Our university robotics group studies how a small underwater vehicle can pick things up.
We need a tethered underwater gripper robot, flown by one pilot, for tank experiments now and sea trials later.

1. We will build two a year ourselves. Parts and outside work should stay under €25,000 each, with no moulds or dies that serve only this robot.
2. It must grasp pipes and similar objects from 50 to 500 mm across, and carry 2 kg (20 N of weight in water).
3. It must lie level both empty and fully loaded, without a change of ballast. Empty, it must hold any pitch from 90 degrees nose down to 90 degrees nose up. Neither may need continuous thrust, which stirs up silt.
4. It must push with at least 35 N ahead, sideways and vertically, and be able to yaw and roll.
5. It must work at 100 m in fresh water and in the sea, sealed to IP 68.
6. It runs from our surface supply of 300 V DC and 600 W, through our 8 mm tether with aramid braid and one data pair. An emergency pull of 500 N on the tether must not load any electrical connection.
7. It must fit in a box of 1,400 x 850 x 550 mm, weigh no more than 36 kg for a lift by two people, and stand on a flat floor.
8. The pilot must see the object in the gripper and the way ahead, and read depth, heading and attitude.
9. We change electronics often. One person should have the boards on the bench within 15 minutes, without removing a thruster.

# The design

**The vehicle is the hand**

An arm is the obvious way to reach an object. A sealed joint with its gearing weighs about 3 kg, so three arm joints would add 9 kg to a 32 kg vehicle and break the 36 kg limit. They would also add three rotary seals at 100 m. I fix the gripper to the bow and let the vehicle place it. The price is that every correction of the grip moves the whole robot.

I take the load as 20 N about 120 mm behind the fork's tip, at y -680. The vertical thrusters that carry it act at y -11, so it pitches the bow down with 20 N x 0.669 m = 13.4 N m.

**Pitch without thrust**

Two thrusters 0.6 m apart would need 22 N each, all the time, to hold 13.4 N m. The brief rules that out. A sliding weight would need about 4 kg in water moved through 340 mm, which uses up the whole mass allowance.

Two swinging floats do it with lift instead. Together they give 60 N at about 185 mm from their shaft, or 11.1 N m. Fixed bow foam and two stern weights trim the bow up by half the load's moment, 6.7 N m. The floats then lean 37 degrees aft when empty and 37 ahead when loaded, since 11.1 x sin 37 = 6.7 N m. That leaves 4.4 N m in hand.

The shaft lies low, at z 43. The floats sweep a radius of 283 mm, and the nearest edge of the flat bars above is 288 mm away. At the working trims their noses stay 9 mm above the skids' soles.

**The float drive**

A 40 W motor with a 66:1 gearhead drives a stock worm set of 30:1. The worm locks itself, so a posture costs no power. The current limit allows 1.5 N m at the coupling, which is rated at 1.7. Seals take 0.1, and 1.4 x 30 at about 31% efficiency gives 13 N m. The continuous rating is 11 N m, a shade under the 11.1 needed with the floats horizontal, so that position is for passing through under power or for resting on the worm.

The wheel is pinched in a clutch that slips at 16 N m. A push of about 62 N at a float's crown, 257 mm out, turns it, which limits the load on the teeth. The angle sensor sits on the float shaft and keeps its zero after a slip. The gear case is filled with oil, which a bellows keeps at the water's pressure, so its lip seals carry almost no pressure difference.

**Fork and fingers**

Four rubber-faced tines carry the object and two hooked fingers close over it. The tips pass between the tines, which lets them shut on a small pipe. With 20 N at the very tip of one tine, the 5 mm lap is weakest at its first screw hole, where 9 mm of width is left: 20 x 236 / 37.5 = 126 MPa, under half the yield of 6061-T6. The hole's notch may double that locally, so the life under repeated loads is to be worked out.

A second 40 W motor, with a 21:1 gearhead, turns an M8 screw that pushes a crosshead with 600 N. Two links turn the finger shaft. The smallest effective arm is 18.5 mm, at wide open, so 600 x 0.0185 x 0.8 = 8.9 N m after friction; the drive is rated at 8. Nose down, rubber with a friction of 0.5 on both sides of the load needs 20 N of squeeze. At the knee, 308 mm out, 8 N m gives 26 N.

At depth the water adds 113 N on the 12 mm shaft. The two 608 bearings therefore take 713 N of thrust. So small a bearing may bear about 0.34 kN axially, a quarter of its static rating, so at full push the pair is slightly overloaded even if both share equally, and its life is to be tested. The float drive's pair takes more when the clutch slips: 16 / 0.0225 + 113 = 824 N. Both cans must get larger thrust bearings before release.

**One sealed can for both joints**

Both motors sit in the same 52 mm aluminium can, with the same seals, bearings and coupling. At four cans a year this halves the set-ups and the spares. Two pressure seals face the outer pressure with grease between them, and what passes drains to a leak probe. The seals are rated at 10 bar. At 100 m they see 9.8 bar in fresh water and about 10.05 in the sea, so they have no margin.

**Six thrusters**

I buy brushed ducted units of 21.6 N with their own shaft seals; developing one would cost more than six. Two at the stern push ahead and yaw, two at the sides lift and roll, and one each at bow and stern sidestep. Each pair gives about 43 N, but less sideways, where one unit always runs in reverse, and downward, where both do. Carrying 20 N while the robot is 3 N light takes 17 N of lift. The stern pair stands outside the frame and sets the width at about 740 mm.

**Hull and frame**

The hull is a 6061 tube, 160 mm across with a 7.5 mm wall. A 4 mm wall would still buckle only above 2.6 MPa, but an M3 screw in its end would have 0.5 mm of metal each side. The caps' screws and seals set the wall. The caps' 14 mm floors see about 1.24 x (73/14)² = 34 MPa at 1 MPa of water, and perhaps three times that at a port's edge.

A welded frame would warp and could not be rearranged. I use 20 mm slotted profile: sawn, drilled, and tapped M5 in its extruded core. Only the two arches are bent. Flat brackets and fingers are laser-cut, and round housings are turned. Apart from one bending former and some drill jigs, none of this needs tooling of its own. HDPE skids 30 mm high carry the robot. The gear case clears the floor by 9 mm, and its fill screw by about 5.

Rigid PVC foam of 130 kg/m³ lifts the rest. It crushes at 30 bar.

**Power, leads and tether**

An isolated converter turns 300 V into 24 V. Six thrusters at 81 W take 485 W, and the controller holds what all motors together draw from the 24 V side to 21 A, or 504 W. At 24 A, with up to 36 W of electronics and about 50 W of converter loss, the robot would take 576 + 36 + 50 = 662 W, which is 62 W too much. Four driver boards and one controller ride on a single tray. No cable crosses a moving joint.

The tether's braid is potted into a termination screwed to the top crossbar, and a slack pigtail leads to the hull. Connectors of different kinds do not fit each other's sockets. One camera looks down at the fork from the top bar; the other looks ahead from under the front crossbar.

At 100 m it is dark, so a lamp with a wide beam stands on the front crossbar, tilted 25 degrees down, and lights both views. The converter's auxiliary output gives 36 W. Fan, contactor and the 12 V and 5 V lines take up to 2 + 2 + 12 + 5 = 21 W of it, and the lamp 10 W, which leaves 5 W for the controller itself. With its gland and screws the lamp weighs about 0.8 N in water, and 12 mm of the bow foam's 157 mm carry that.

**Building and opening it**

1. Screw the bottom frame together.
2. Build the finger drive and run its slide from end to end before the guide bushes' epoxy sets. Add fingers and tines.
3. Build the gear case between the keel rails, with the floats on its shaft.
4. Add posts, arches, skids, thrusters, foam and weights.
5. Close the hull, hang it from the top deck, and lower both in.
6. Fit cameras, lamp, tether and plugs.

For service, the front cap is drawn first, so that the leads behind it can be unplugged. Then the rear plugs and the top crossbar's four screws come off. Six M3 screws free the rear cap, two jacking screws draw it, and the tray follows it out aft. The stern arms stop short of the cap's path.

**Check against the brief**

1. Cost: not costed. Stock profile, bought thrusters and worm set, and the shared can serve it, but parts and outside work must be priced before release. Moulds: none. The arches' bending former is a die of the robot's own, unless the bender already has one of 90 mm radius; he must be asked, and if he has none, the arches must take a radius that he has.
2. Grasp: partly missed. Pipes of 50 to 300 mm should be gripped between the rubber faces, to be tested. Larger ones can only be held by the wall, so longer fingers must be worked out. To close over a 500 mm pipe they must reach about 0.5 m, beyond the 8 / 20 = 0.4 m that their drive can serve, so it must be stronger too, with larger thrust bearings. Payload of 2 kg: within the drives' ratings by calculation, but the grip is to be tested in water.
3. Level trim: met by calculation at 37 degrees of float lean each way with the load at y -680, with no thrust for the attitude. A full load at the very tip would ask for about 55 degrees, which is possible only clear of the floor. Hovering without thrust: missed, since holding depth takes 17 N of lift when loaded and 3 N downward when empty. Only about 2 litres of variable buoyancy would cure that. Together with the longer fingers and their drive, stronger thrusters and the foam to float them all, it may add no more than 3 kg, which is still to be shown: does the group want it, or may the robot hover on thrust? Pitch: estimated at 124 degrees down and 100 up, to be tested.
4. Thrust: met ahead, and upward when empty, with about 43 N by the thrusters' rating. The full load leaves only 26 N upward, which misses the aim; the side thrusters must give (35 + 17) / 2 = 26 N each. Reverse thrust is to be tested: sideways needs 13.4 N of it, while the stern pair holds the heading, and downward 38 / 2 = 19 N from each side thruster, for which the stronger ones must be chosen too. Yaw and roll: met, since one stern thruster, 318 mm off the centre line, turns the robot, and one side thruster rolls it with 21.6 x 0.298 = 6.4 N m.
5. 100 m and IP 68: missed in the sea, and to be tested under pressure in fresh water. The shaft seals are the limit: just inside their rating in fresh water, and just over it in the sea. Seals rated well above 10 bar must replace them, and their friction be checked. The sea needs about 0.9 kg more zinc amidships: two bars come with the robot, and are screwed to the side rails' outer slots.
6. Supply: 300 V is met. In water it is safe only from an isolated supply with an insulation monitor, which the group must confirm. 600 W is met only if the tether loses no more than 10 W: at the current limit of 21 A, 504 W of motors, up to 36 W of electronics with the lamp and about 50 W of converter loss make 590 W. Six thrusters alone, with that loss, take about 535 W. The tether's loss is to be measured, and the limit must drop further if it is higher. Tether: the termination is rated at 2 kN; its slot nuts are to be tested at 500 N. Data: a modem sends readings and both views over the one pair, which is to be tried at the tether's full length.
7. Size: met, about 1,280 x 740 x 480 mm with the cable loops at the stern, but without the trailing tether. Mass: met by calculation at 32 kg, or about 33 kg with the zinc for the sea, and to be weighed. It stands on its skids.
8. Readings: met for depth and attitude, with a depth gauge and an attitude sensor with compass. Heading is to be tested: the compass shares the hull with leads of up to 21 A. Its error must be measured with the motors running, and the compass moved if they disturb it. Views: two cameras, to be tested, since a large object in the gripper hides the way ahead from the lower one. Whether the one lamp gives both cameras enough light in the dark at 100 m, also past a large object, is to be tested.
9. Access in 15 minutes: to be tested.

Two trade-offs remain. Beyond 39 degrees of lean the floats touch the floor, so steep postures are for open water. Grip force is set by motor current, not measured.

The model that follows doesn't have the longer fingers and their drive, the larger thrust bearings, the stronger side thrusters or the new shaft seals yet. Its release waits for them, for the prices, and for the group's answer on hovering. The two zinc bars for the sea aren't drawn in it either.

design.py (build123d, millimetres) builds the pieces and their assembly, and ends with product, the parts list, where each made piece names the folder of its shop programs. Its other words: bodies: what moves as one, the first standing still; joins: how the copies of a body hold; joints: a tree, each at 0 in the pose drawn; loops: pins that close a linkage; couples: gears, screws, belts and cables; cables: drawn only; order: each copy with the way it comes from, and how far; show: about six seconds of the product at work; carries: the load of its use; yearly: how many are made in a year; spec: the ratings, loads, sizes and flows of such a product; drives: what moves each axis; tools: tool points with their payload; balances: it walks, flies, swims or balances. Part 1 of 4:

FILE: design.py
"""Tethered underwater gripper robot: an open frame, a pressure hull, six thrusters
two floats that swing to set the pitch, and a fork with two fingers. x to port, y aft, z up."""
import math

from build123d import *


# Frame, of 20 x 20 profile with 6 mm slots
BAR = 20
SLOT_W, SLOT_LIP, SLOT_ROOM, SLOT_DEEP, SLOT_KNEE, CORE_D = 6.2, 1.8, 11, 6.1, 3.4, 4.2
BODY_L, FRAME_W, POST_L = 700, 470, 245
BOW, STERN = -340, 345
SKID_W, SKID_T, SKID_RAKE, SKID_SCREWS = 20, 30, 30, (-270, -40, 220)  # high enough to keep the gear case off the ground
SIDE_X = (FRAME_W - BAR) / 2
RAIL_Z = SKID_T + BAR / 2
DECK = SKID_T + BAR
TOP_Z = DECK + POST_L + BAR / 2
TOP = TOP_Z + BAR / 2
CROSSBAR_L = FRAME_W - 2 * BAR
BOW_Y, STERN_Y = BOW + BAR / 2, STERN - BAR / 2
ARCH_Y, MID_POST_Y, STERN_POST_Y = BOW_Y + BAR, 10, STERN_Y - BAR
ARCH_R, ARCH_RAKE, ARCH_FOOT = 90, 10, 40
ARCH_SLOPE = (TOP_Z - DECK - ARCH_FOOT - ARCH_R) / math.cos(math.radians(ARCH_RAKE))
FRONT_BAR_UP = 96
STERN_ARM_Z = 175
KEEL_X, HANGER_X = 92, 82  # the keel rails lie on the crossbars, not between them, so that the float shaft passes under
FLAT_W, FLAT_T, CAMERA_BAR_Y, HANDLE_BAR_Y = 35, 6, -122, 103
HANGER_FRONT = -140
HANDLE_SPAN, HANDLE_H = 116, 30
CORNER_LEG, CORNER_T, CORNER_HOLE = 28, 4.5, 18
END_CAP_T, PEG_L, PEG_PRESS = 3, 6, 0.1

# Pressure hull, for 100 m of water
HULL_D, HULL_Z, HULL_FRONT, HULL_REAR = 160, 233, -152, 320
HULL_WALL, HULL_SEAL_D, HULL_SCREW_CIRCLE, HULL_HOLES = 7.5, 146, 153.5, 8
HULL_MOUTH_D, HULL_MOUTH_L, JACK_SCREW = 148.4, 4, 4
CAP_FLANGE, CAP_FLOOR, CAP_SPIGOT, CAP_RECESS_D = 10, 14, 20, 134
HULL_RING_D, HULL_RING_CORD, HULL_GROOVE_D, HULL_GROOVE_W, HULL_GROOVES = 138, 3, 141, 4, (7, 14)  # stretched 2%, squeezed 16%
HULL_L = HULL_REAR - HULL_FRONT - 2 * CAP_FLANGE
PORT_THREAD, PORT_PITCH = 12, 1.5
FRONT_GLANDS, GAUGE_PORT = [(-22, 38), (0, 38)], (22, 38)
FRONT_SOCKETS = {(-44, 27): "thruster", (44, 27): "drive", (-22, -12): "sensor", (22, -12): "drive", (0, -32): "thruster"}
VENT = (0, 14)
LAMP_PORT = (0, 60)
REAR_RED_SOCKETS = [(-22, 44), (22, 44)]
TETHER_SOCKET, PORT_SOCKET, STARBOARD_SOCKET = (0, 14), (-20, -16), (20, -16)
REAR_SOCKETS = {**dict.fromkeys([*REAR_RED_SOCKETS, PORT_SOCKET, STARBOARD_SOCKET], "thruster"), TETHER_SOCKET: "tether"}
CONNECTORS = {  # poles, their circle, the stem's thread, the plug's diameter: no plug fits a socket of another kind
    "thruster": (2, 6, PORT_THREAD, 16), "sensor": (3, 8, PORT_THREAD, 16), "drive": (8, 10, PORT_THREAD, 16), "tether": (5, 13, 16, 22)}
ANODE, ANODE_D, ANODE_T, EARTH = (0, -46), 30, 10, (32, -46)
PROBE, PROBE_T, PROBE_SCREWS, WICK_GAP = (0, -58), 5, (-9, 9), 0.5
STRAP_YS, STRAP_W, STRAP_T, STRAP_EAR, STRAP_LUG, STRAP_BOLT_X, STRAP_REACH = (-94, 255), 15, 10, 23, 15, 100, 107
LINER_W, LINER_T, LINER_SQUEEZE, SLEEVE_BORE = 20, 2.5, 0.5, 6
BLOCK_IN, BLOCK_OUT, BLOCK_H, BLOCK_T = 54, 107, 11, 15
TIE_D, TIE_IN = 8, 10

# Electronics tray
TRAY_W, TRAY_T, TRAY_BEND, TRAY_FLANGE, TRAY_FRONT, TRAY_Z = 112, 2, 2, 30, -88, 229
PILLAR_X, PILLAR_DROP, PILLAR_L = 47, 18, 40
TRAY_REAR = HULL_REAR - CAP_FLOOR - PILLAR_L
GUIDE_D, GUIDE_T = HULL_D - 2 * HULL_WALL - 1, 6
BOARD_W, BOARD_T, BOARD_EDGE, BOARD_LIFT = 100, 1.6, 4, 8
DRIVER_L, DRIVER_YS = 56, (50, 110, 170, 230)
CONTROLLER_L, CONTROLLER_Y = 90, -28
DRIVER_PLUGS = {"power": (0, 21), "signal": (0, -23), "port": (42, 0), "starboard": (-42, 0)}
CONTROLLER_PLUGS = {"driver 1": (-30, 30), "driver 2": (30, 30), "driver 3": (-15, 39), "driver 4": (15, 39), "power": (42, 12), "coil": (43, -4), "modem": (43, -20),
                    "bow leak": (-43, 22), "stern leak": (-43, 13), "float encoder": (-43, -1), "finger encoder": (-43, -18), "angle": (-24, -39), "depth": (-6, -39), "lamp": (36, -39)}
UNITS = {  # length across, length along, height, y, screws apart
    "Converter": (62, 118, 38, 185, 50), "Contactor": (56, 34, 36, 98, 44), "Fuse holder": (56, 16, 20, 64, 44),
    "Terminal block": (72, 18, 20, 36, 60), "Modem": (70, 76, 26, -22, 60)}
SUPPLY_D, SUPPLY_X, SUPPLY_DROP, SUPPLY_CLIPS = 4, 40, 11, [(-1, 100), (-1, 165), (-1, 228), (1, 100)]
FAN, FAN_T, FAN_PITCH, FAN_AFT = 60, 10, 50, 20

# Sealed drive can, the same at both joints; z runs forward from the head's face
CAN_D, CAN_BORE, CAN_SEAL_D, CAN_SEAT, CAN_THREAD, CAN_THREAD_L, CAN_L = 52, 45, 46, 30, 48, 7.5, 194
CAN_RING_D, CAN_RING_CORD, CAN_GROOVE_D, CAN_GROOVE_W, CAN_GROOVES = 42.5, 2, 42.7, 2.7, (11, 15.5)
HEAD_FLANGE, HEAD_L, CAN_CAP_FLANGE, CAN_CAP_SPIGOT = 12, 40, 8, 20
HEAD_SCREWS = [(x, y) for x in (-19, 19) for y in (-6, 6)]
SHAFT_D, SEAL_RAMP, SEAL_MOUTH = 12, 15, 0.8
SEAL_D, SEAL_W, SEAL_BACKING, SEAL_GAP = 22, 6, 2.5, 0.25
PILOT_D, PILOT_IN, PILOT_RING_D, PILOT_GROOVE_D = 28, 6, 24, 24.7
BEARING_BORE, BEARING_D, BEARING_W, BEARING_Z = 8, 22, 7, -25
BEARING_END = BEARING_Z - 2 * BEARING_W
SPACER_W, STUB_D, STUB_FLAT, STUB_FLAT_L, STUB_START, STUB_END = 2.5, 6, 2.5, 6, -48, -55
COUPLING_D, COUPLING_L, COUPLING_BORE_L, COUPLING_GRIP = 19, 22, 7, 6.5
COUPLING_Z, COUPLING_SCREWS = STUB_END + COUPLING_GRIP, (-COUPLING_BORE_L / 2, COUPLING_BORE_L / 2 - COUPLING_L)
MOUNT_D, MOUNT_BORE, MOUNT_L, MOUNT_CIRCLE, MOTOR_PLATE_T = 44, 33, 41, 38.5, 4
MOTOR_Z = -HEAD_L - MOUNT_L - MOTOR_PLATE_T
GEARHEAD_D, GEARHEAD_PILOT, GEARHEAD_CIRCLE = 32, 21, 26
DRAIN_D, DRAIN_Z, CAN_PROBE_W, CAN_PROBE_L, CAN_PROBE_T = 3, -6, 8, 20, 6

# Floats and their worm stage
PIVOT_Y, PIVOT_Z, FLOAT_LEAN, FLOAT_SWING = -10, 43, 18, 90
EMPTY_TRIM, LOADED_TRIM = -37, 37  # the leans at which the robot lies level, empty and with its full load
FLOAT_X, FLOAT_W, FLOAT_BEVEL, FLOAT_NOSE, FLOAT_BLEND, SEAM_W, SEAM_DEEP = 130, 80, 8, 22, 80, 1.6, 0.8
FLOAT_CHORD, FLOAT_CROWN, FLOAT_ARC, FLOAT_SWEEP = 126, 257, 345, 283
INSERTS, INSERT_D, INSERT_L = [(-45, 156), (45, 156), (0, 212)], 16, 30
ARM_T, HUB_D, HUB_L, HUB_CIRCLE = 6, 34, 20, 24
MODULE, WHEEL_TEETH, WHEEL_D, WHEEL_W, WHEEL_BORE = 1.5, 30, 49.5, 14, 30  # a stock worm set
WORM_D, WORM_L, WORM_BORE, WORM_HUB_D, WORM_HUB_L, BACKLASH, CROSS_PIN_D = 21, 22, 10, 16, 8, 0.1, 3
CLUTCH_SEAT_D, CLUTCH_D, CLUTCH_T, CLUTCH_GAP, CLUTCH_NUT_D, CLUTCH_NUT_T = 20, 41, 4, 1, 32, 6
SPRING_D, SPRING_BORE, SPRING_T, SPRING_FREE, SPRING_FITTED = 40, 20.4, 2.25, 3.15, 2.7  # DIN 2093 A 40, which gives 4.5 kN as fitted
WORM_LEAD, CENTRES = math.pi * MODULE, (MODULE * WHEEL_TEETH + WORM_D) / 2
CASE_W, CASE_L, CASE_TOP, CASE_BORE, CASE_CORNER, CASE_STAYS = 62, 88, 62, 51, 10, (-37, 37)
TUNNEL_D, TUNNEL_L, NOSE_BUSH_D, NOSE_BUSH_L = 25, 67, 14, 10
BELLOWS_D, BELLOWS_H, FILL_SCREW = 32, 36, 5
COVER_D, COVER_T, COVER_SPIGOT, COVER_CIRCLE, COVER_RING_D, COVER_GROOVE_D = 68, 16, 8, 59, 47, 47.7
LIP_SEAL_D, LIP_SEAL_W, SHAFT_BUSH_D, SHAFT_BUSH_L, GEAR_PLAY = 26, 7, 20, 14, 0.1
MOTOR_FLANGE_D, MOTOR_FLANGE_T, MOTOR_FLANGE_SCREWS = 70, 10, [(x, y) for x in (-20, 20) for y in (-24, 24)]
AXLE_D, AXLE_COLLAR_D, AXLE_SHOULDER, AXLE_LAND, JOURNAL_D, AXLE_END = 16, 25, 21, 70, 12, FLOAT_X - ARM_T
FLANGE_T, SMALL_BUSH_D, SMALL_JOURNAL_D = 2, 13, 10
BUSH_PRESS, BUSH_EXTRA, END_PLAY = 0.1, 0.2, 0.4
WHEEL_KEY, HUB_KEY, HUB_KEY_X = (6, 20, 3.5), (4, 14, 2.5), AXLE_END - HUB_L / 2  # DIN 6885: width, length, depth in the shaft
SENSOR_EARS = 26

# Fixed foam and ballast
TRIM_W, TRIM_FRONT, TRIM_REAR, TRIM_BOLTS = 226, -200, 212, (-180, 192)
TRIM_TUNNEL, TRIM_ROOM, TRIM_ROOF, TRIM_CHANNEL, TRIM_FLOOR, TRIM_H = 72, (140, 150), 46, 124, 69, 92
CHEEK_FRONT, CHEEK_L, CHEEK_H, CHEEK_T, CHEEK_NOTCH = -165, 355, 73, 29, (24, 11)
TRIM_CORNER, TRIM_SEAT, TRIM_POCKET_D, TRIM_HOLE_D, TRIM_WELL_D = 15, 74, 20, 8.2, BELLOWS_D + 6
BOW_FOAM_L, BOW_FOAM_H, BOW_FOAM_Y, BOW_FOAM_SEAT, BOW_FOAM_BOLTS, BOW_TROUGH = 157, 40, -148, 24, (-50, 50), (50, 13)
WEIGHT_W, WEIGHT_L, WEIGHT_X, WEIGHT_END = 80, 115, 65, 25

# Gripper
SCREW_Z, GUIDE_X, GUIDE_ROD_D, GUIDE_ROD_L, GUIDE_BUSH_BORE, GUIDE_BUSH_D, GUIDE_BUSH_L, BED_GAP = 66, 57, 8, 65, 8.1, 14, 23, 0.2
BACK_T, BACK_TOP, BACK_SCREW_X = 8, 79, 56
DRIVE_BLOCK_W, DRIVE_BLOCK_L, DRIVE_BLOCK_TOP, DRIVE_BLOCK_SEAM = 68, 26, 84, 16
SIDE_IN, SIDE_T, SIDE_TOP, SIDE_SCREWS, SIDE_WINDOW_Z = 75, 5, 76, (38, 71), 58
FINGER_Y, FINGER_Z, FINGER_X, FINGER_T, CHEEK_PLATE_T = -407, 44, 35, 6, 2
FINGER_RISE, FINGER_SHUT, FINGER_WIDE = 52, -42, 48
FINGER_SHAFT_D, FINGER_SEAT_D, FINGER_HUB_D, FINGER_KEY, FINGER_KEY_X = 16, 14, 24, (5, 14, 3), 39.5  # the key as DIN 6885
LEVER, LEVER_ANGLE, LINK_L, LINK_W, LINK_T, PIN_D = 27, 32, 22, 13, 5, 8
KNEE, TIP_ANGLE, TIP_L, TIP_H = (308, 4), 66, 87, 20
PAD_PROUD, FACING_T, FACING_BACK = 2, 3, 10
ROOT_L, ROOT_SCREWS, TIP_SCREWS, PLATE_START = 170, [(130, 8), (160, 7)], [(8, 12), (36, 12)], 120
CROSSHEAD_W, CROSSHEAD_H, CROSSHEAD_T, CROSSHEAD_PIN, CROSSHEAD_L = 130, 16, 8, 16, 21
LEAD_D, LEAD_PITCH, LEAD_LAND, LEAD_START, LEAD_REACH = 8, 1.25, 14, 37, 100
LEAD_NUT_D, LEAD_NUT_L, LEAD_NUT_RIM, LEAD_NUT_FLANGE, LEAD_NUT_SCREW = 12, 18, 25, 3, 9.5
TINE_PITCH, TINE_W, TINE_H, TINE_BEAM_Y = 43, 12, 10, -372
TINE_BEAM_W, TINE_BEAM_H, TINE_BEAM_SCREWS = 20, 8, (-6, 6)
TINE_JOINT, TINE_LAP, TINE_TIP, BLADE_T, BLADE_W, BLADE_FLARE = -556, 34, -800, 5, 18, (100, 200)
LAP_SCREWS, MARKS, MARK_D, MARK_PITCH, LAST_MARK = (8, 24), 7, 8, 17, 27
TINE_XS = [(k - 1.5) * TINE_PITCH for k in range(4)]

# Thrusters; z runs from the lug toward the duct
THRUSTER_D, THRUSTER_NOSE, DUCT_D, DUCT_BORE, DUCT_START, DUCT_L, PROPELLER_D, PROPELLER_Z = 52, -66, 90, 77, 26, 44, 74, 50
LUG_T, LUG_W, LUG_HOLES, DUCT_NOTCH = 10, 18, (40, 56), (4, 7)
STERN_THRUSTER_X, TOE_OUT, STERN_BRACKET_SCREWS = 318, 7, (195, 225)
THRUSTER_PLATE_T, THRUSTER_REACH, THRUSTER_PLATE_SCREWS = 6, 73, (-10, 10)
SIDE_THRUSTER_Z = 156
SWAY_THRUSTER_X, SWAY_SPACER = -10, 9  # across the stern, where its jet passes behind the floats and the frame
BOW_THRUSTER_X, BOW_THRUSTER_AFT, BOW_THRUSTER_DROP, BOW_LUG_DIP = 24, 6, 60, 30  # across the bow, under the front crossbar
BAND_X, BAND_W, BAND_T, BAND_EAR, BAND_SCREWS = -3, 30, 5, 8, (-8, 8)
PINCH_TURN, PINCH_W, PINCH_HOLE, PINCH_SLIT = 45, 16, 36, 1.2
NOSE_SCREW_CIRCLE, NECK_RIBS = 39, (-3, 2, 7)

# Cameras and cable fittings
CAMERA_D, CAMERA_L, CAMERA_BORE, CAMERA_THREAD, BEZEL_D = 42, 88, 30, 40, 44
WINDOW_D, WINDOW_T, WINDOW_PLUG, MODULE_SEAT = 38, 4, 7, 58
CLAMP_D, CLAMP_W, CLAMP_FOOT, CLAMP_SLIT, CLAMP_HOLE = 48, 12, 15, 0.6, 38
STAND_T, STAND_BEND, STAND_H, STAND_BASE, STAND_W, STAND_SCREWS = 2.5, 2.5, 38, 28, 30, [(18, -8), (18, 8)]
TOP_CAMERA_TILT, BOW_CAMERA_TILT, BOW_CAMERA_X = 42, 10, -82
LAMP_X, LAMP_D, LAMP_L, LAMP_H, LAMP_TILT, LAMP_SCREW = 95, 32, 50, 33, 35, 22  # tilted from its foot, which itself looks up by the arches' rake
GUARD_W, GUARD_T, GUARD_BEND, GUARD_SCREW = 7, 2, 2, 16
INLINE_Y, INLINE_LIFT, INLINE_D, CLIP_SCREW, CLIP_BORE = 222, 13, 16, 13, 15.2
TETHER_X, TETHER_D, TETHER_SQUEEZE, SADDLE_H, SADDLE_SCREWS = 104, 8, 1, 11, (-12, 12)
ANCHOR_T, ANCHOR_L, ANCHOR_SCREWS, PIGTAIL_L, PIGTAIL_Z, PIGTAIL_RISE = 10, 80, (-22, 22), 16, 30, 35
LEAD_CABLE_D, TIE_YS = 6, (135, 165)

PITCH = {3: 0.5, 4: 0.7, 5: 0.8, 6: 1, 8: 1.25}
CLEAR = {3: 3.4, 4: 4.5, 5: 5.5, 6: 6.6}
PLAY, SLIP, PRESS, LEAD_IN, WASHER_T, WIDE_WASHER_T = 0.06, 0.04, 0.03, 0.3, 1, 1.2
CENTRE_D = 2.5
CENTRE_DEEP = round(CENTRE_D / 2 / math.tan(math.radians(30)), 2)
PORT, STARBOARD, AFT, AHEAD, UP, DOWN = (Vector(*v) for v in ((1, 0, 0), (-1, 0, 0), (0, 1, 0), (0, -1, 0), (0, 0, 1), (0, 0, -1)))
SIDES = (1, -1)
ON_BASE = (Align.CENTER, Align.CENTER, Align.MIN)
UNDER = (Align.CENTER, Align.CENTER, Align.MAX)


def polar(radius, angle):
    return radius * math.cos(math.radians(angle)), radius * math.sin(math.radians(angle))


def circle_of(diameter, count, start=0):
    return [polar(diameter / 2, start + 360 * k / count) for k in range(count)]


def on(origin, z=UP, x=None):
    return Location(Plane(origin=origin, x_dir=x, z_dir=z))


def hole(at, along, d, depth, **finish):
    """A drilled hole, full size to its depth; finish: tap, tap_depth, pitch, ream, countersink."""
    return dict(at=tuple(at), along=tuple(along), d=d, depth=depth, **finish)


def tapped(at, along, size, depth, pitch=None):
    fine = {"pitch": pitch} if pitch else {}
    pitch = pitch or PITCH[size]
    return hole(at, along, round(size - pitch, 2), depth + 3 * pitch, tap=size, tap_depth=depth, **fine)


def reamed(at, along, size, depth):
    return hole(at, along, size - 0.2, depth + 1, ream=size, countersink=size + 2 * LEAD_IN)


def lead_in(at, along, size):
    """The chamfer at the far mouth of a reamed seat."""
    return hole(at, along, size - 0.2, 1, countersink=size + 2 * LEAD_IN)


def drill(holes):
    """Cuts the holes, each with its drill point, and its thread at the major diameter."""
    cutters = []
    for h in holes:
        r, depth = h.get("ream", h["d"]) / 2, h["depth"]
        mouth = [(r, 0)]
        if "tap" in h:
            mouth = [(h["tap"] / 2, 0), (h["tap"] / 2, h["tap_depth"]), (r, h["tap_depth"])]
        if "countersink" in h:
            mouth = [(h["countersink"] / 2, 0), (r, h["countersink"] / 2 - r)]
        section = Wire.make_polygon([(u, 0, z) for u, z in [(0, 0), *mouth, (r, depth), (0, depth + 0.6 * r)]])
        cutters.append(Solid.revolve(Face(section), 360, Axis.Z).moved(on(h["at"], h["along"])))
    add(cutters, mode=Mode.SUBTRACT)


def outline(corners, plane=Plane.XY):
    """A sketch through corners (u, v), or (u, v, r) where the corner is rounded."""
    with BuildSketch(plane) as sketch:
        add(Face(Wire.make_polygon([c[:2] for c in corners])))
        for u, v, radius in (c for c in corners if len(c) == 3):
            fillet(sketch.vertices().sort_by_distance((u, v, 0))[0], radius)
    return sketch.sketch


def turn(corners, mode=Mode.ADD):
    """Revolves corners (diameter, z), or (diameter, z, chamfer), about z."""
    spots, points = [Vector(c[0] / 2, c[1]) for c in corners], []
    for k, c in enumerate(corners):
        ends = (spots[k - 1], spots[(k + 1) % len(spots)])
        points += [spots[k] + (end - spots[k]).normalized() * c[2] for end in ends] if len(c) == 3 else [spots[k]]
    revolve(outline([(p.X, p.Y) for p in points], Plane.XZ), Axis.Z, mode=mode)


def centre_hole(end):
    """Corners of a 60 degree centre in a shaft's end at that height, from its rim to the axis."""
    return [(CENTRE_D, end), (0, end - math.copysign(CENTRE_DEEP, end))]


def seal_ramp(large, small, z):
    """Corners of the slow taper that leads a seal's lip up to its land, from the land's end at that height."""
    return [(large, z), (small, z + round((large - small) / 2 / math.tan(math.radians(SEAL_RAMP)), 1))]


def hexagon(flats, z0, z1, mode=Mode.ADD):
    with BuildSketch(Plane.XY.offset(z0)) as sketch:
        RegularPolygon(flats / 2, 6, major_radius=False)
    extrude(sketch.sketch, z1 - z0, mode=mode)


def ring(outside, bore, length, edge=0):
    with BuildPart() as part:
        turn([(bore, 0), *((outside, z, edge) if edge else (outside, z) for z in (0, length)), (bore, length)])
    return part.part


# ---------------------------------------------------------------- frame
HALF = BAR / 2
SLOT_FLOOR = SLOT_ROOM / 2 - (SLOT_DEEP - SLOT_KNEE)
SLOT_SIDE = [(HALF, -HALF + 0.5), (HALF, -SLOT_W / 2), (HALF - SLOT_LIP, -SLOT_W / 2), (HALF - SLOT_LIP, -SLOT_ROOM / 2),
             (HALF - SLOT_KNEE, -SLOT_ROOM / 2), (HALF - SLOT_DEEP, -SLOT_FLOOR)]
PROFILE = [(round(c * u - s * v, 2), round(s * u + c * v, 2)) for c, s in ((1, 0), (0, 1), (-1, 0), (0, -1))
           for u, v in SLOT_SIDE + [(u, -v) for u, v in SLOT_SIDE[::-1]]]


def profile_section(plane=Plane.XY):
    with BuildSketch(plane) as sketch:
        add(outline(PROFILE))
        Circle(CORE_D / 2, mode=Mode.SUBTRACT)
    return sketch.sketch


def profile_bar(length, holes):
    with BuildPart() as part:
        extrude(profile_section(), length)
        drill(holes)
    return part.part


def across(centre, way):
    return hole(Vector(centre) - way * HALF, way, CLEAR[5], BAR + 1)


def core_threads(length):
    return [tapped((0, 0, 0), UP, 5, 14), tapped((0, 0, length), DOWN, 5, 14)]


RAIL_L = STERN - BOW
POST_YS = (ARCH_Y, MID_POST_Y, STERN_POST_Y)
SIDE_RAIL_HOLES = [across((0, 0, y - BOW), PORT) for y in (BOW_Y, STERN_Y)] + [across((0, 0, y - BOW), AFT) for y in POST_YS]


def make_side_rail():
    return profile_bar(RAIL_L, SIDE_RAIL_HOLES)


KEEL_RAIL_HOLES = [across((0, 0, y - BOW), AFT) for y in (BOW_Y, STERN_POST_Y, STERN_Y)] + [across((0, 0, PIVOT_Y + y - BOW), PORT) for y in CASE_STAYS]


def make_keel_rail():
    return profile_bar(RAIL_L, KEEL_RAIL_HOLES)


HANGER_L = STERN - BAR - HANGER_FRONT
HANGER_RAIL_HOLES = core_threads(HANGER_L)[1:]


def make_hanger_rail():
    return profile_bar(HANGER_L, HANGER_RAIL_HOLES)


POST_HOLES = core_threads(POST_L)


def make_post():
    return profile_bar(POST_L, POST_HOLES)


CROSSBAR_HOLES = core_threads(CROSSBAR_L)


def make_crossbar():
    return profile_bar(CROSSBAR_L, CROSSBAR_HOLES)


TOP_CROSSBAR_HOLES = CROSSBAR_HOLES + [across((0, 0, CROSSBAR_L / 2 + x), PORT) for x in (-HANGER_X, HANGER_X)]


def make_top_crossbar():
    return profile_bar(CROSSBAR_L, TOP_CROSSBAR_HOLES)


STERN_ARM_L, STANCHION_L = SIDE_X - KEEL_X + BAR, STERN_ARM_Z + HALF - DECK - BAR
STERN_ARM_HOLES = [across((0, 0, z), PORT) for z in (HALF, STERN_ARM_L - HALF)]
STANCHION_HOLES = core_threads(STANCHION_L)[:1]


def make_stern_arm():
    """Carries a stern thruster, and stops short of the hull so that the rear cap can pass."""
    return profile_bar(STERN_ARM_L, STERN_ARM_HOLES)


def make_stanchion():
    """Holds a stern arm's inner end"""
    return profile_bar(STANCHION_L, STANCHION_HOLES)


RAKE_UP = Vector(0, *polar(1, 90 - ARCH_RAKE))
RAKE_AFT = Vector(0, *polar(1, -ARCH_RAKE))
ARCH_START = Vector(0, ARCH_Y, DECK)
ARCH_KINK = ARCH_START + UP * ARCH_FOOT + (AFT - RAKE_AFT) * ARCH_R
ARCH_SHOULDER = ARCH_KINK + RAKE_UP * ARCH_SLOPE
ARCH_CROWN = ARCH_SHOULDER + (RAKE_AFT + UP) * ARCH_R
FRONT_BAR = ARCH_KINK + RAKE_UP * FRONT_BAR_UP
ARCH_HOLES = [tapped(ARCH_START, UP, 5, 14), across(FRONT_BAR, PORT), across((0, STERN_Y, TOP_Z), PORT),
              *(across((0, y, TOP_Z), DOWN) for y in POST_YS[1:])]


def make_arch():
    with BuildPart() as part:
        with BuildLine() as path:
            Line(ARCH_START, ARCH_START + UP * ARCH_FOOT)
            TangentArc(ARCH_START + UP * ARCH_FOOT, ARCH_KINK, tangent=UP)
            Line(ARCH_KINK, ARCH_SHOULDER)
            TangentArc(ARCH_SHOULDER, ARCH_CROWN, tangent=RAKE_UP)
            Line(ARCH_CROWN, (0, STERN, TOP_Z))
        sweep(profile_section(Plane(ARCH_START)), path.wire())
        drill(ARCH_HOLES)
    return part.part


def flat_bar(holes):
    with BuildPart() as part:
        Box(FRAME_W, FLAT_W, FLAT_T, align=ON_BASE)
        drill(holes)
    return part.part


FLAT_XS = [s * x for x in (SIDE_X, HANGER_X) for s in SIDES]
FLAT_HOLES = [hole((x, 0, FLAT_T), DOWN, CLEAR[5], FLAT_T + 1) for x in FLAT_XS]
CAMERA_BAR_HOLES = FLAT_HOLES + [tapped((CLAMP_FOOT / 2 + x, y, FLAT_T), DOWN, 4, FLAT_T + 2) for x, y in STAND_SCREWS]
HANDLE_BAR_HOLES = FLAT_HOLES + [tapped((s * HANDLE_SPAN / 2, 0, FLAT_T), DOWN, 5, FLAT_T + 2) for s in SIDES]


def make_camera_bar():
    return flat_bar(CAMERA_BAR_HOLES)


def make_handle_bar():
    return flat_bar(HANDLE_BAR_HOLES)


SKID_POCKET_D, SKID_WEB = 11, 7
SKID_HOLE_D = 13
SKID_UNDERCUT = SKID_T * math.tan(math.radians(SKID_RAKE))


def make_skid():
    """Its three screws lie in counterbores; three plain holes clear the heads of the post screws."""
    with BuildPart() as part:
        end = BODY_L / 2
        extrude(outline([(SKID_UNDERCUT - end, 0), (end - SKID_UNDERCUT, 0), (end, SKID_T), (-end, SKID_T)], Plane.YZ), SKID_W / 2, both=True)
        with Locations(*((0, y, SKID_T) for y in POST_YS)):
            Hole(SKID_HOLE_D / 2)
        with Locations(*(on((0, y, 0), DOWN) for y in SKID_SCREWS)):
            CounterBoreHole(CLEAR[5] / 2, SKID_POCKET_D / 2, SKID_T - SKID_WEB)
    return part.part


# ---------------------------------------------------------------- hull
HULL_BORE = HULL_D - 2 * HULL_WALL
HULL_CIRCLE = circle_of(HULL_SCREW_CIRCLE, HULL_HOLES, 90)
JACK_HOLES = HULL_CIRCLE[::HULL_HOLES // 2]  # top and bottom, so that no screw lies behind the top crossbar
HULL_BOLTS = [spot for spot in HULL_CIRCLE if spot not in JACK_HOLES]
HULL_TUBE_HOLES = [tapped((x, y, z), way, 3, 8) for z, way in ((0, UP), (HULL_L, DOWN)) for x, y in HULL_BOLTS]


def make_hull_tube():
    """The water presses the caps home; their screws hold them only at the surface."""
    seat = CAP_SPIGOT + 2
    mouth = [(HULL_MOUTH_D, 0), (HULL_SEAL_D, HULL_MOUTH_L), (HULL_SEAL_D, seat), (HULL_BORE, seat + 1)]
    with BuildPart() as part:
        turn([(HULL_D, 0), *mouth, *((d, HULL_L - z) for d, z in mouth[::-1]), (HULL_D, HULL_L)])
        drill(HULL_TUBE_HOLES)
    return part.part


def grooves(d, root, width, middles):
    """Corners of O-ring grooves in a spigot, in the order of their middles."""
    way = math.copysign(width / 2, middles[-1] - middles[0] or middles[0])
    return [c for z in middles for c in ((d, z - way), (root, z - way), (root, z + way), (d, z + way))]


def hull_cap(holes):
    """The outer face lies on z = 0, the spigot points to -z."""
    spigot, end = HULL_SEAL_D - 0.1, -CAP_FLANGE - CAP_SPIGOT
    with BuildPart() as part:
        turn([(0, 0), (HULL_D, 0, 0.6), (HULL_D, -CAP_FLANGE), (spigot, -CAP_FLANGE),
              *grooves(spigot, HULL_GROOVE_D, HULL_GROOVE_W, [-CAP_FLANGE - z for z in HULL_GROOVES]),
              (spigot, end, 1), (CAP_RECESS_D, end, 0.5), (CAP_RECESS_D, -CAP_FLOOR), (0, -CAP_FLOOR)])
        drill(holes)
    return part.part


def cap_holes(ports):
    """Two M4 screws in the jacking holes bear on the tube's end, and draw the cap out of its seals."""
    return [*(hole((x, y, 0), DOWN, CLEAR[3], CAP_FLANGE + 0.1) for x, y in HULL_BOLTS),
            *(tapped((x, y, 0), DOWN, JACK_SCREW, CAP_FLANGE + 1.5) for x, y in JACK_HOLES),
            *(tapped((x, y, 0), DOWN, size, CAP_FLOOR + 3, PORT_PITCH) for (x, y), size in ports.items()),
            *(tapped((PROBE[0] + x, PROBE[1], -CAP_FLOOR), UP, 3, 6) for x in PROBE_SCREWS),
            tapped((*EARTH, -CAP_FLOOR), UP, 4, 8.2)]


def stems(sockets):
    return {spot: CONNECTORS[kind][2] for spot, kind in sockets.items()}


PILLAR_V = TRAY_Z - PILLAR_DROP - HULL_Z
FRONT_CAP_HOLES = cap_holes(dict.fromkeys([*FRONT_GLANDS, GAUGE_PORT, VENT, LAMP_PORT], PORT_THREAD) | stems(FRONT_SOCKETS))
REAR_CAP_HOLES = [*cap_holes(stems(REAR_SOCKETS)), tapped((*ANODE, 0), DOWN, 5, 7.5),
                  *(tapped((s * PILLAR_X, PILLAR_V, -CAP_FLOOR), UP, 4, 7.5) for s in SIDES)]


def make_front_cap():
    return hull_cap(FRONT_CAP_HOLES)


def make_rear_cap():
    return hull_cap(REAR_CAP_HOLES)


def make_strap_liner():
    return ring(HULL_D + 2 * LINER_T, HULL_D, LINER_W)


STRAP_R = HULL_D / 2 + LINER_T - LINER_SQUEEZE
HULL_STRAP_HOLES = [tapped((s * STRAP_BOLT_X, STRAP_EAR, STRAP_W / 2), AHEAD, 5, STRAP_LUG + 2) for s in SIDES]


def make_hull_strap():
    """A stiff yoke under the hull, drawn about its axis; two bolts draw it up by its lugs."""
    outer, heel = STRAP_R + STRAP_T, STRAP_EAR - STRAP_LUG
    with BuildPart() as part:
        with BuildSketch():
            Circle(outer)
            Circle(STRAP_R, mode=Mode.SUBTRACT)
            Rectangle(2 * outer, outer, align=(Align.CENTER, Align.MAX), mode=Mode.INTERSECT)
            for s in SIDES:
                add(outline([(s * STRAP_R, 0), (s * outer, 0), (s * outer, heel, 3), (s * STRAP_REACH, heel, 1), (s * STRAP_REACH, STRAP_EAR, 1), (s * STRAP_R, STRAP_EAR, 1)][::s]))
        extrude(amount=STRAP_W)
        drill(HULL_STRAP_HOLES)
    return part.part


BLOCK_V = TOP - HULL_Z
STRAP_SPACER_D, STRAP_SPACER_L = 10, BLOCK_V - STRAP_EAR - WIDE_WASHER_T


def make_strap_spacer():
    """The strap's lug stops on it, under a washer, once the liner is squeezed."""
    return ring(STRAP_SPACER_D, SLEEVE_BORE, STRAP_SPACER_L)


HANGER_BLOCK_HOLES = ([hole((x, BLOCK_V + BLOCK_H, BLOCK_T / 2), AHEAD, CLEAR[5], BLOCK_H + 0.1) for x in (HANGER_X, STRAP_BOLT_X)]
                      + [reamed((BLOCK_IN, BLOCK_V + BLOCK_H / 2, BLOCK_T / 2), PORT, TIE_D, TIE_IN + 1)])


def make_hanger_block():
    """Drawn about the hull's axis: it lies on a hanger rail, and its leg is one side of the vee that the hull is drawn into."""
    leg = HANGER_X - HALF - 0.5
    with BuildPart() as part:
        with BuildSketch():
            add(outline([(BLOCK_IN, 48), (leg, 48), (leg, BLOCK_V), (BLOCK_OUT, BLOCK_V), (BLOCK_OUT, BLOCK_V + BLOCK_H, 1), (BLOCK_IN, BLOCK_V + BLOCK_H, 1)]))
            Circle(STRAP_R, mode=Mode.SUBTRACT)
        extrude(amount=BLOCK_T)
        drill(HANGER_BLOCK_HOLES)
    return part.part


def make_tie_rod():
    """A strut, shut in between two hanger blocks, which the hull tips inward against its shoulders."""
    half, seat = BLOCK_IN + TIE_IN, TIE_D - SLIP
    with BuildPart() as part:
        turn([(0, -half), (seat, -half, 0.5), (seat, -BLOCK_IN), (TIE_D + 1, -BLOCK_IN), (TIE_D + 1, BLOCK_IN), (seat, BLOCK_IN), (seat, half, 0.5), (0, half)])
    return part.part


# ---------------------------------------------------------------- electronics
def board_screws(length):
    return [(s * (BOARD_W / 2 - BOARD_EDGE), t * (length / 2 - BOARD_EDGE)) for s in SIDES for t in SIDES]


def board(length):
    with BuildPart() as part:
        with BuildSketch():
            Rectangle(BOARD_W, length)
            with Locations(*board_screws(length)):
                Circle(1.6, mode=Mode.SUBTRACT)
        extrude(amount=BOARD_T)
    return part.part


def make_driver_board():
    return board(DRIVER_L)


def make_controller_board():
    return board(CONTROLLER_L)


STANDOFFS = [(x, at + y) for at, length in [(CONTROLLER_Y, CONTROLLER_L), *((y, DRIVER_L) for y in DRIVER_YS)] for x, y in board_screws(length)]
UNIT_SCREWS = [(s * apart / 2, y) for *_, y, apart in UNITS.values() for s in SIDES] + [(s * SUPPLY_X, y) for s, y in SUPPLY_CLIPS]
STANDOFF_D = 4.2


def make_tray():
    """Boards on top, power units below; the flanges point down."""
    inner, outer = TRAY_BEND, TRAY_BEND + TRAY_T
    with BuildPart() as part:
        extrude(outline([(TRAY_FRONT, -TRAY_FLANGE), (TRAY_FRONT + TRAY_T, -TRAY_FLANGE), (TRAY_FRONT + TRAY_T, 0, inner), (TRAY_REAR - TRAY_T, 0, inner),
                         (TRAY_REAR - TRAY_T, -TRAY_FLANGE), (TRAY_REAR, -TRAY_FLANGE), (TRAY_REAR, TRAY_T, outer), (TRAY_FRONT, TRAY_T, outer)], Plane.YZ),
                TRAY_W / 2, both=True)
        with Locations(*STANDOFFS):
            Hole(STANDOFF_D / 2)
        with Locations(*UNIT_SCREWS):
            Hole(CLEAR[3] / 2)
        with Locations(*(on((s * PILLAR_X, 0, -PILLAR_DROP), AFT) for s in SIDES)):
            Hole(CLEAR[4] / 2)
    return part.part


GUIDE_RING_HOLES = [hole((s * PILLAR_X, PILLAR_V, GUIDE_T), DOWN, CLEAR[4], GUIDE_T + 1) for s in SIDES]


def make_guide_ring():
    """Carries the tray's free end in the hull; the leads pass above and below its web."""
    with BuildPart() as part:
        with BuildSketch() as plan:
            Circle(GUIDE_D / 2)
            Circle(GUIDE_D / 2 - 9, mode=Mode.SUBTRACT)
            with Locations((0, PILLAR_V)):
                Rectangle(GUIDE_D - 18, 18)
        extrude(plan.sketch, GUIDE_T)
        drill(GUIDE_RING_HOLES)
    return part.part


# ---------------------------------------------------------------- drive can
def can_spigot(flange, end):
    """Corners from under a flange to the spigot's end: relief, M48 x 1, two O-ring grooves."""
    fit = CAN_SEAL_D - 0.1
    return [(CAN_THREAD - 1.6, -flange), (CAN_THREAD - 1.6, -flange - 2), (CAN_THREAD, -flange - 2), (CAN_THREAD, -flange - CAN_THREAD_L, 0.6), (fit, -flange - CAN_THREAD_L),
            *grooves(fit, CAN_GROOVE_D, CAN_GROOVE_W, [-flange - z for z in CAN_GROOVES]), (fit, end, 0.8)]


MOUNT_BOLTS = circle_of(MOUNT_CIRCLE, 4, 45)
GEARHEAD_BOLTS = circle_of(GEARHEAD_CIRCLE, 4)
CAN_HEAD_HOLES = [tapped((x, y, 0), DOWN, 4, 7.2) for x, y in HEAD_SCREWS] + [tapped((x, y, -HEAD_L), UP, 3, 6) for x, y in MOUNT_BOLTS]
SEAL_SEAT, HEEL_D, RING_ROOM = -PILOT_IN - 2 * SEAL_W - SEAL_BACKING, SHAFT_D + 2 * SEAL_GAP, BEARING_Z + 1.5


def make_can_head():
    """Two rotary pressure seals in front, both facing the water, with grease between them; two 608 bearings behind."""
    with BuildPart() as part:
        turn([(PILOT_D, 0, SEAL_MOUTH), (CAN_D, 0, 0.5), (CAN_D, -HEAD_FLANGE), *can_spigot(HEAD_FLANGE, -HEAD_L), (BEARING_D, -HEAD_L, 0.5), (BEARING_D, BEARING_Z),
              (BEARING_D - 3, BEARING_Z), (BEARING_D - 3, RING_ROOM), (HEEL_D, RING_ROOM), (HEEL_D, SEAL_SEAT), (SEAL_D, SEAL_SEAT), (SEAL_D, -PILOT_IN, SEAL_MOUTH), (PILOT_D, -PILOT_IN)])
        drill(CAN_HEAD_HOLES)
    return part.part


def make_can_tube():
    relief = CAN_THREAD_L + 2
    mouth = [(CAN_THREAD, 0), (CAN_THREAD, CAN_THREAD_L), (CAN_THREAD + 0.4, CAN_THREAD_L), (CAN_THREAD + 0.4, relief), (CAN_SEAL_D, relief, 0.5), (CAN_SEAL_D, CAN_SEAT),
             (CAN_BORE, CAN_SEAT + 1)]
    with BuildPart() as part:
        turn([(CAN_D, 0), *mouth, *((c[0], CAN_L - c[1], *c[2:]) for c in mouth[::-1]), (CAN_D, CAN_L)])
    return part.part


CAN_CAP_END, CAN_CAP_FLOOR = -CAN_CAP_FLANGE - CAN_CAP_SPIGOT, 14
CAN_CAP_HOLES = [tapped((0, 0, 0), DOWN, PORT_THREAD, CAN_CAP_FLOOR + 3, PORT_PITCH)] + [hole((s * 18, 0, 0), DOWN, 4, 4) for s in SIDES]


def make_can_cap():
    """A pin spanner turns it by the two blind holes."""
    with BuildPart() as part:
        turn([(0, 0), (CAN_D, 0, 0.5), (CAN_D, -CAN_CAP_FLANGE), *can_spigot(CAN_CAP_FLANGE, CAN_CAP_END), (36, CAN_CAP_END, 0.5), (36, -CAN_CAP_FLOOR), (0, -CAN_CAP_FLOOR)])
        drill(CAN_CAP_HOLES)
    return part.part


def make_seal_retainer():
    """Holds the outer seal in, and is the pilot between the finger drive's can and its block."""
    return ring(PILOT_D - PLAY, SHAFT_D + 1, 2 * PILOT_IN - 0.1, 0.3)


def make_backing_ring():
    """Stands on the inner seal's rim, and bears the outer one's heel."""
    return ring(SEAL_D - 0.1, HEEL_D, SEAL_BACKING)


def make_bearing_spacer():
    return ring(12, BEARING_BORE + 0.2, SPACER_W)


MOTOR_MOUNT_HOLES = ([hole((x, y, z), way, CLEAR[3], MOUNT_L / 2 + 1) for z, way in ((-MOUNT_L, UP), (0, DOWN)) for x, y in MOUNT_BOLTS]
                     + [hole((MOUNT_D / 2, 0, COUPLING_Z + HEAD_L + z), STARBOARD, 7, 7) for z in COUPLING_SCREWS]
                     + [hole((0, s * MOUNT_D / 2, DRAIN_Z), AHEAD * s, DRAIN_D, 7) for s in SIDES])


def make_motor_mount():
    """Its nose shuts the outer rings in; a key reaches the coupling through the two side holes. What passes the seals drains to the leak probe."""
    nose = BEARING_END + HEAD_L
    with BuildPart() as part:
        turn([(17, nose), (BEARING_D - PLAY, nose, 0.3), (BEARING_D - PLAY, 0), (MOUNT_D, 0, 0.3), (MOUNT_D, -MOUNT_L, 0.3), (MOUNT_BORE, -MOUNT_L, 0.3), (MOUNT_BORE, -3), (17, -3)])
        drill(MOTOR_MOUNT_HOLES)
    return part.part


MOTOR_PLATE_H = MOTOR_PLATE_T + 2
MOTOR_PLATE_HOLES = [hole((x, y, 0), UP, CLEAR[3], MOTOR_PLATE_H + 0.1) for x, y in MOUNT_BOLTS + GEARHEAD_BOLTS]


def make_motor_plate():
    with BuildPart() as part:
        turn([(GEARHEAD_PILOT, 0, 0.3), (MOUNT_D, 0, 0.3), (MOUNT_D, MOTOR_PLATE_T), (MOUNT_BORE - PLAY, MOTOR_PLATE_T), (MOUNT_BORE - PLAY, MOTOR_PLATE_H, 0.3),
              (GEARHEAD_PILOT - 5, MOTOR_PLATE_H), (GEARHEAD_PILOT - 5, 2), (GEARHEAD_PILOT, 2)])
        drill(MOTOR_PLATE_HOLES)
    return part.part


LOCK_THREAD = (STUB_START, BEARING_END - 2)
SHAFT_TAIL = [*centre_hole(STUB_END)[::-1], (STUB_D - 0.02, STUB_END, 0.4), (STUB_D - 0.02, STUB_START), (8, STUB_START, 0.6), (8, LOCK_THREAD[1]), (6.5, LOCK_THREAD[1]),
              (6.5, BEARING_END), (BEARING_BORE, BEARING_END), (BEARING_BORE, BEARING_Z), (SHAFT_D, BEARING_Z, LEAD_IN)]


def stub_flat():
    with Locations((STUB_FLAT, 0, STUB_END)):
        Box(2, STUB_D, STUB_FLAT_L, align=(Align.MIN, Align.CENTER, Align.MIN), mode=Mode.SUBTRACT)


# ---------------------------------------------------------------- float drive
WORM_MIDDLE, WORM_PIN = MOTOR_FLANGE_T + CASE_L / 2, (WORM_L + WORM_HUB_L) / 2
WORM_LAND, WORM_NOSE = MOTOR_FLANGE_T + PILOT_IN, MOTOR_FLANGE_T + TUNNEL_L + NOSE_BUSH_L - 1
WORM_SHAFT_HOLES = [reamed((WORM_BORE / 2, 0, WORM_MIDDLE + WORM_PIN), STARBOARD, CROSS_PIN_D, WORM_BORE + 1)]


def make_worm_shaft():
    """Goes in nose first from the bearings' side; its land is plunge-ground and polished. The worm's cross pin lies beside the nose bush, where the shaft bends least."""
    seat = WORM_BORE - SLIP
    with BuildPart() as part:
        turn([*SHAFT_TAIL, *seal_ramp(SHAFT_D, seat, WORM_LAND), (seat, WORM_NOSE, 0.6), *centre_hole(WORM_NOSE)])
        stub_flat()
        drill(WORM_SHAFT_HOLES)
    return part.part


def keyway(width, reach):
    Box(reach, width, 200, align=(Align.MIN, Align.CENTER, Align.CENTER), mode=Mode.SUBTRACT)


CLUTCH_HALF = WHEEL_W / 2 + CLUTCH_T
CLUTCH_NUT_Z, CLUTCH_THREAD = CLUTCH_HALF + SPRING_FITTED, (CLUTCH_HALF + 1, AXLE_SHOULDER)
AXLE_KEYS = [(0, CLUTCH_SEAT_D, WHEEL_KEY), *((s * HUB_KEY_X, JOURNAL_D, HUB_KEY) for s in SIDES)]
FLOAT_SHAFT_HOLES = [tapped((0, 0, s * AXLE_END), DOWN * s, 4, 9) for s in SIDES]


def key_outline(width, length, plane):
    with BuildSketch(plane) as sketch:
        SlotOverall(length, width)
    return sketch.sketch


def key_seats(keys):
    """Keyways on a shaft's +x side; each key is its height on the shaft, the diameter there, and its sizes."""
    for z, d, (width, length, depth) in keys:
        extrude(key_outline(width, length, Plane((d / 2 - depth, 0, z), UP, PORT)), d, mode=Mode.SUBTRACT)


def key_places(keys):
    return [on((d / 2 - depth, 0, z), PORT, UP) for z, d, (_, _, depth) in keys]


def make_float_shaft():
    """The slip clutch lies between its collar and a nut M20 x 1; its shoulders run between the flanges of the two bushes."""
    land, seat = AXLE_D - SLIP, CLUTCH_SEAT_D - SLIP
    end = [*seal_ramp(land, JOURNAL_D - SLIP, AXLE_LAND), (JOURNAL_D - SLIP, AXLE_END, 0.5), (0, AXLE_END)]
    collar = [(land, -AXLE_SHOULDER), (AXLE_COLLAR_D, -AXLE_SHOULDER, 0.3), (AXLE_COLLAR_D, -CLUTCH_HALF, 0.3), (seat, -CLUTCH_HALF),
              (seat, AXLE_SHOULDER, 0.6), (land, AXLE_SHOULDER)]
    with BuildPart() as part:
        turn([*((c[0], -c[1], *c[2:]) for c in end[::-1]), *collar, *end])
        key_seats(AXLE_KEYS)
        drill(FLOAT_SHAFT_HOLES)
    return part.part


def flanged_bush(bore, outside, length, flange_d, flange):
    """The flange lies above z = 0, the body below."""
    with BuildPart() as part:
        turn([(bore, flange, 0.3), (flange_d, flange, 0.3), (flange_d, 0), (outside, 0), (outside, -length, 0.4), (bore, -length)])
    return part.part


CLUTCH_KEYWAY = CLUTCH_SEAT_D / 2 + 2.8

def make_clutch_cheek():
    """Two are keyed to the shaft and pinch the wheel, which can turn on their spigots. The nut is set so that it slips at 16 N m in oil:
    floats that are set down on, or pushed with 60 N, give way."""
    spigot = (WHEEL_W - CLUTCH_GAP) / 2
    with BuildPart() as part:
        turn([(CLUTCH_SEAT_D, CLUTCH_T, LEAD_IN), (CLUTCH_D, CLUTCH_T, LEAD_IN), (CLUTCH_D, 0, LEAD_IN), (WHEEL_BORE - PLAY, 0), (WHEEL_BORE - PLAY, -spigot, LEAD_IN),
              (CLUTCH_SEAT_D, -spigot, LEAD_IN)])
        keyway(WHEEL_KEY[0], CLUTCH_KEYWAY)
    return part.part


def make_shaft_bush():
    return flanged_bush(AXLE_D, SHAFT_BUSH_D + PRESS, SHAFT_BUSH_L, LIP_SEAL_D, CASE_W / 2 - COVER_SPIGOT - AXLE_SHOULDER - GEAR_PLAY)


def make_nose_bush():
    return flanged_bush(WORM_BORE, NOSE_BUSH_D + PRESS, NOSE_BUSH_L, NOSE_BUSH_D + 4, FLANGE_T)


COVER_BOLTS, STAY_V = circle_of(COVER_CIRCLE, 4, 45), DECK + HALF - PIVOT_Z
NOSE_SEAT = reamed((0, CASE_L / 2 - TUNNEL_L, CENTRES), AHEAD, NOSE_BUSH_D, NOSE_BUSH_L + 2)
GEAR_CASE_HOLES = [*(tapped((s * CASE_W / 2, y, z), STARBOARD * s, 4, 7.5) for s in SIDES for y, z in COVER_BOLTS),
                   *(tapped((s * CASE_W / 2, y, STAY_V), STARBOARD * s, 5, 19.2) for s in SIDES for y in CASE_STAYS),
                   *(tapped((x, CASE_L / 2, CENTRES + z), AHEAD, 4, 7.5) for x, z in MOTOR_FLANGE_SCREWS),
                   tapped((0, -CASE_L / 2, 0), AFT, 5, 7.5), tapped((0, 0, CASE_TOP), DOWN, PORT_THREAD, CASE_TOP - CENTRES - 9, PORT_PITCH),
                   tapped((0, 0, -COVER_D / 2), UP, FILL_SCREW, (COVER_D - CASE_BORE) / 2 + 2)]


def case_outline():
    half, foot = CASE_L / 2, -COVER_D / 2
    return outline([(-half, foot, CASE_CORNER), (half, foot, CASE_CORNER), (half, CASE_TOP), (-half, CASE_TOP, CASE_CORNER)], Plane.YZ)


def make_gear_case():
    """One block about the float shaft, full of oil. The can's pilot and the nose bush's seat are bored in line, and fix the centre distance."""
    with BuildPart() as part:
        extrude(case_outline(), CASE_W / 2, both=True)
        with Locations(on((0, 0, 0), PORT)):
            Hole(CASE_BORE / 2)
        with Locations(on((0, CASE_L / 2, CENTRES), AFT)):
            CounterBoreHole(TUNNEL_D / 2, PILOT_D / 2, PILOT_IN, TUNNEL_L)
        rims = part.edges().filter_by(GeomType.CIRCLE)
        chamfer([*rims.filter_by(lambda e: abs(e.radius - CASE_BORE / 2) < 0.01), rims.filter_by(lambda e: abs(e.radius - PILOT_D / 2) < 0.01).sort_by(Axis.Y)[-1]], SEAL_MOUTH)
        drill([NOSE_SEAT, *GEAR_CASE_HOLES])
    return part.part


LIP_SEAL_Z = COVER_T - LIP_SEAL_W - 0.5
CASE_COVER_HOLES = [*(hole((x, y, COVER_T), DOWN, CLEAR[4], COVER_T + 0.1) for x, y in COVER_BOLTS), *(tapped((s * SENSOR_EARS, 0, COVER_T), DOWN, 3, 7) for s in SIDES)]


def make_case_cover():
    """Its spigot centres the float shaft's bush and lip seal in the case."""
    fit = CASE_BORE - SLIP
    with BuildPart() as part:
        turn([(LIP_SEAL_D, COVER_T, 0.6), (COVER_D, COVER_T, 0.5), (COVER_D, 0), (fit, 0), *grooves(fit, COVER_GROOVE_D, CAN_GROOVE_W, [-COVER_SPIGOT / 2]), (fit, -COVER_SPIGOT, 0.6),
              (SHAFT_BUSH_D, -COVER_SPIGOT, 0.4), (SHAFT_BUSH_D, LIP_SEAL_Z), (LIP_SEAL_D, LIP_SEAL_Z)])
        drill(CASE_COVER_HOLES)
    return part.part


PILOT_GROOVES = (-PILOT_IN / 2, MOTOR_FLANGE_T + PILOT_IN / 2)
MOTOR_FLANGE_HOLES = [*(hole((x, y, MOTOR_FLANGE_T), DOWN, CLEAR[4], MOTOR_FLANGE_T + 1, countersink=9.2) for x, y in HEAD_SCREWS),
                      *(hole((x, y, MOTOR_FLANGE_T), DOWN, CLEAR[4], MOTOR_FLANGE_T + 1) for x, y in MOTOR_FLANGE_SCREWS)]


def make_motor_flange():
    """Joins can and gear case, with a sealed pilot in each; the one in the can holds the outer seal in."""
    fit, bore, reach = PILOT_D - SLIP, SHAFT_D + 1, PILOT_IN - 0.1
    seals = grooves(fit, PILOT_GROOVE_D, CAN_GROOVE_W, PILOT_GROOVES)
    with BuildPart() as part:
        turn([(bore, -reach), (fit, -reach, 0.4), *seals[:4], (fit, 0), (MOTOR_FLANGE_D, 0, 0.3), (MOTOR_FLANGE_D, MOTOR_FLANGE_T, 0.3), (fit, MOTOR_FLANGE_T), *seals[4:],
              (fit, MOTOR_FLANGE_T + reach, 0.4), (bore, MOTOR_FLANGE_T + reach)])
        drill(MOTOR_FLANGE_HOLES)
    return part.part


STAY_D, STAY_L = 12, KEEL_X - HALF - CASE_W / 2


def make_case_stay():
    """Four of them, drawn tight by long screws, hold the gear case between the keel rails."""
    return ring(STAY_D, SLEEVE_BORE, STAY_L)


HUB_BOLTS = circle_of(HUB_CIRCLE, 4, 45)
HUB_KEYWAY = JOURNAL_D / 2 + 1.8
ARM_HUB_HOLES = [tapped((x, y, HUB_L), DOWN, 4, 9) for x, y in HUB_BOLTS]


def make_arm_hub():
    with BuildPart() as part:
        turn([(JOURNAL_D, 0, 0.4), (HUB_D, 0, 0.5), (HUB_D, HUB_L, 0.5), (JOURNAL_D, HUB_L, 0.4)])
        keyway(HUB_KEY[0], HUB_KEYWAY)
        drill(ARM_HUB_HOLES)
    return part.part


FLOAT_ARM_HOLES = ([hole((x, y, ARM_T), DOWN, CLEAR[4], ARM_T + 1) for x, y in [(0, 0)] + HUB_BOLTS]
                   + [hole((x, y, ARM_T), DOWN, CLEAR[6], ARM_T + 1) for x, y in INSERTS])


def make_float_arm():
    (left, low), _, (_, high) = INSERTS
    with BuildPart() as part:
        with BuildSketch():
            add(outline([(-16, -19, 10), (16, -19, 10), (15 - left, low + 2, 14), (0, high + 20, 12), (left - 15, low + 2, 14)]))
            add(outline([(0, 30, 5), (-14 - left, low - 4, 8), (0, high - 18, 8), (left + 14, low - 4, 8)]), mode=Mode.SUBTRACT)
        extrude(amount=ARM_T)
        drill(FLOAT_ARM_HOLES)
    return part.part


def float_outline(inset=0):
    """A segment about the shaft, its ends trimmed to the circle that clears the crossbars."""
    with BuildSketch() as sketch:
        with Locations((0, FLOAT_CROWN - FLOAT_ARC)):
            Circle(FLOAT_ARC - inset)
        Circle(FLOAT_SWEEP - inset, mode=Mode.INTERSECT)
        with Locations((0, FLOAT_CHORD + inset)):
            Rectangle(4 * FLOAT_SWEEP, FLOAT_SWEEP, align=(Align.CENTER, Align.MIN), mode=Mode.INTERSECT)
        fillet(sketch.vertices().group_by(Axis.Y)[-1], FLOAT_BLEND - inset)
        fillet(sketch.vertices().group_by(Axis.Y)[0], FLOAT_NOSE - inset)
    return sketch.sketch


def make_float():
    """Rigid closed-cell PVC foam of 130 kg/m3, sealed with gold epoxy paint. A seam runs round its rim."""
    with BuildPart() as part:
        extrude(float_outline(), FLOAT_W)
        chamfer(part.edges().group_by(Axis.Z)[0] + part.edges().group_by(Axis.Z)[-1], FLOAT_BEVEL)
        with BuildSketch(Plane.XY.offset(FLOAT_W / 2)):
            add(float_outline())
            add(float_outline(SEAM_DEEP), mode=Mode.SUBTRACT)
        extrude(amount=SEAM_W / 2, both=True, mode=Mode.SUBTRACT)
        with Locations(*INSERTS):
            Cylinder(INSERT_D / 2, INSERT_L, align=ON_BASE, mode=Mode.SUBTRACT)
    return part.part


FLOAT_INSERT_HOLES = [tapped((0, 0, 0), UP, 6, 13)]
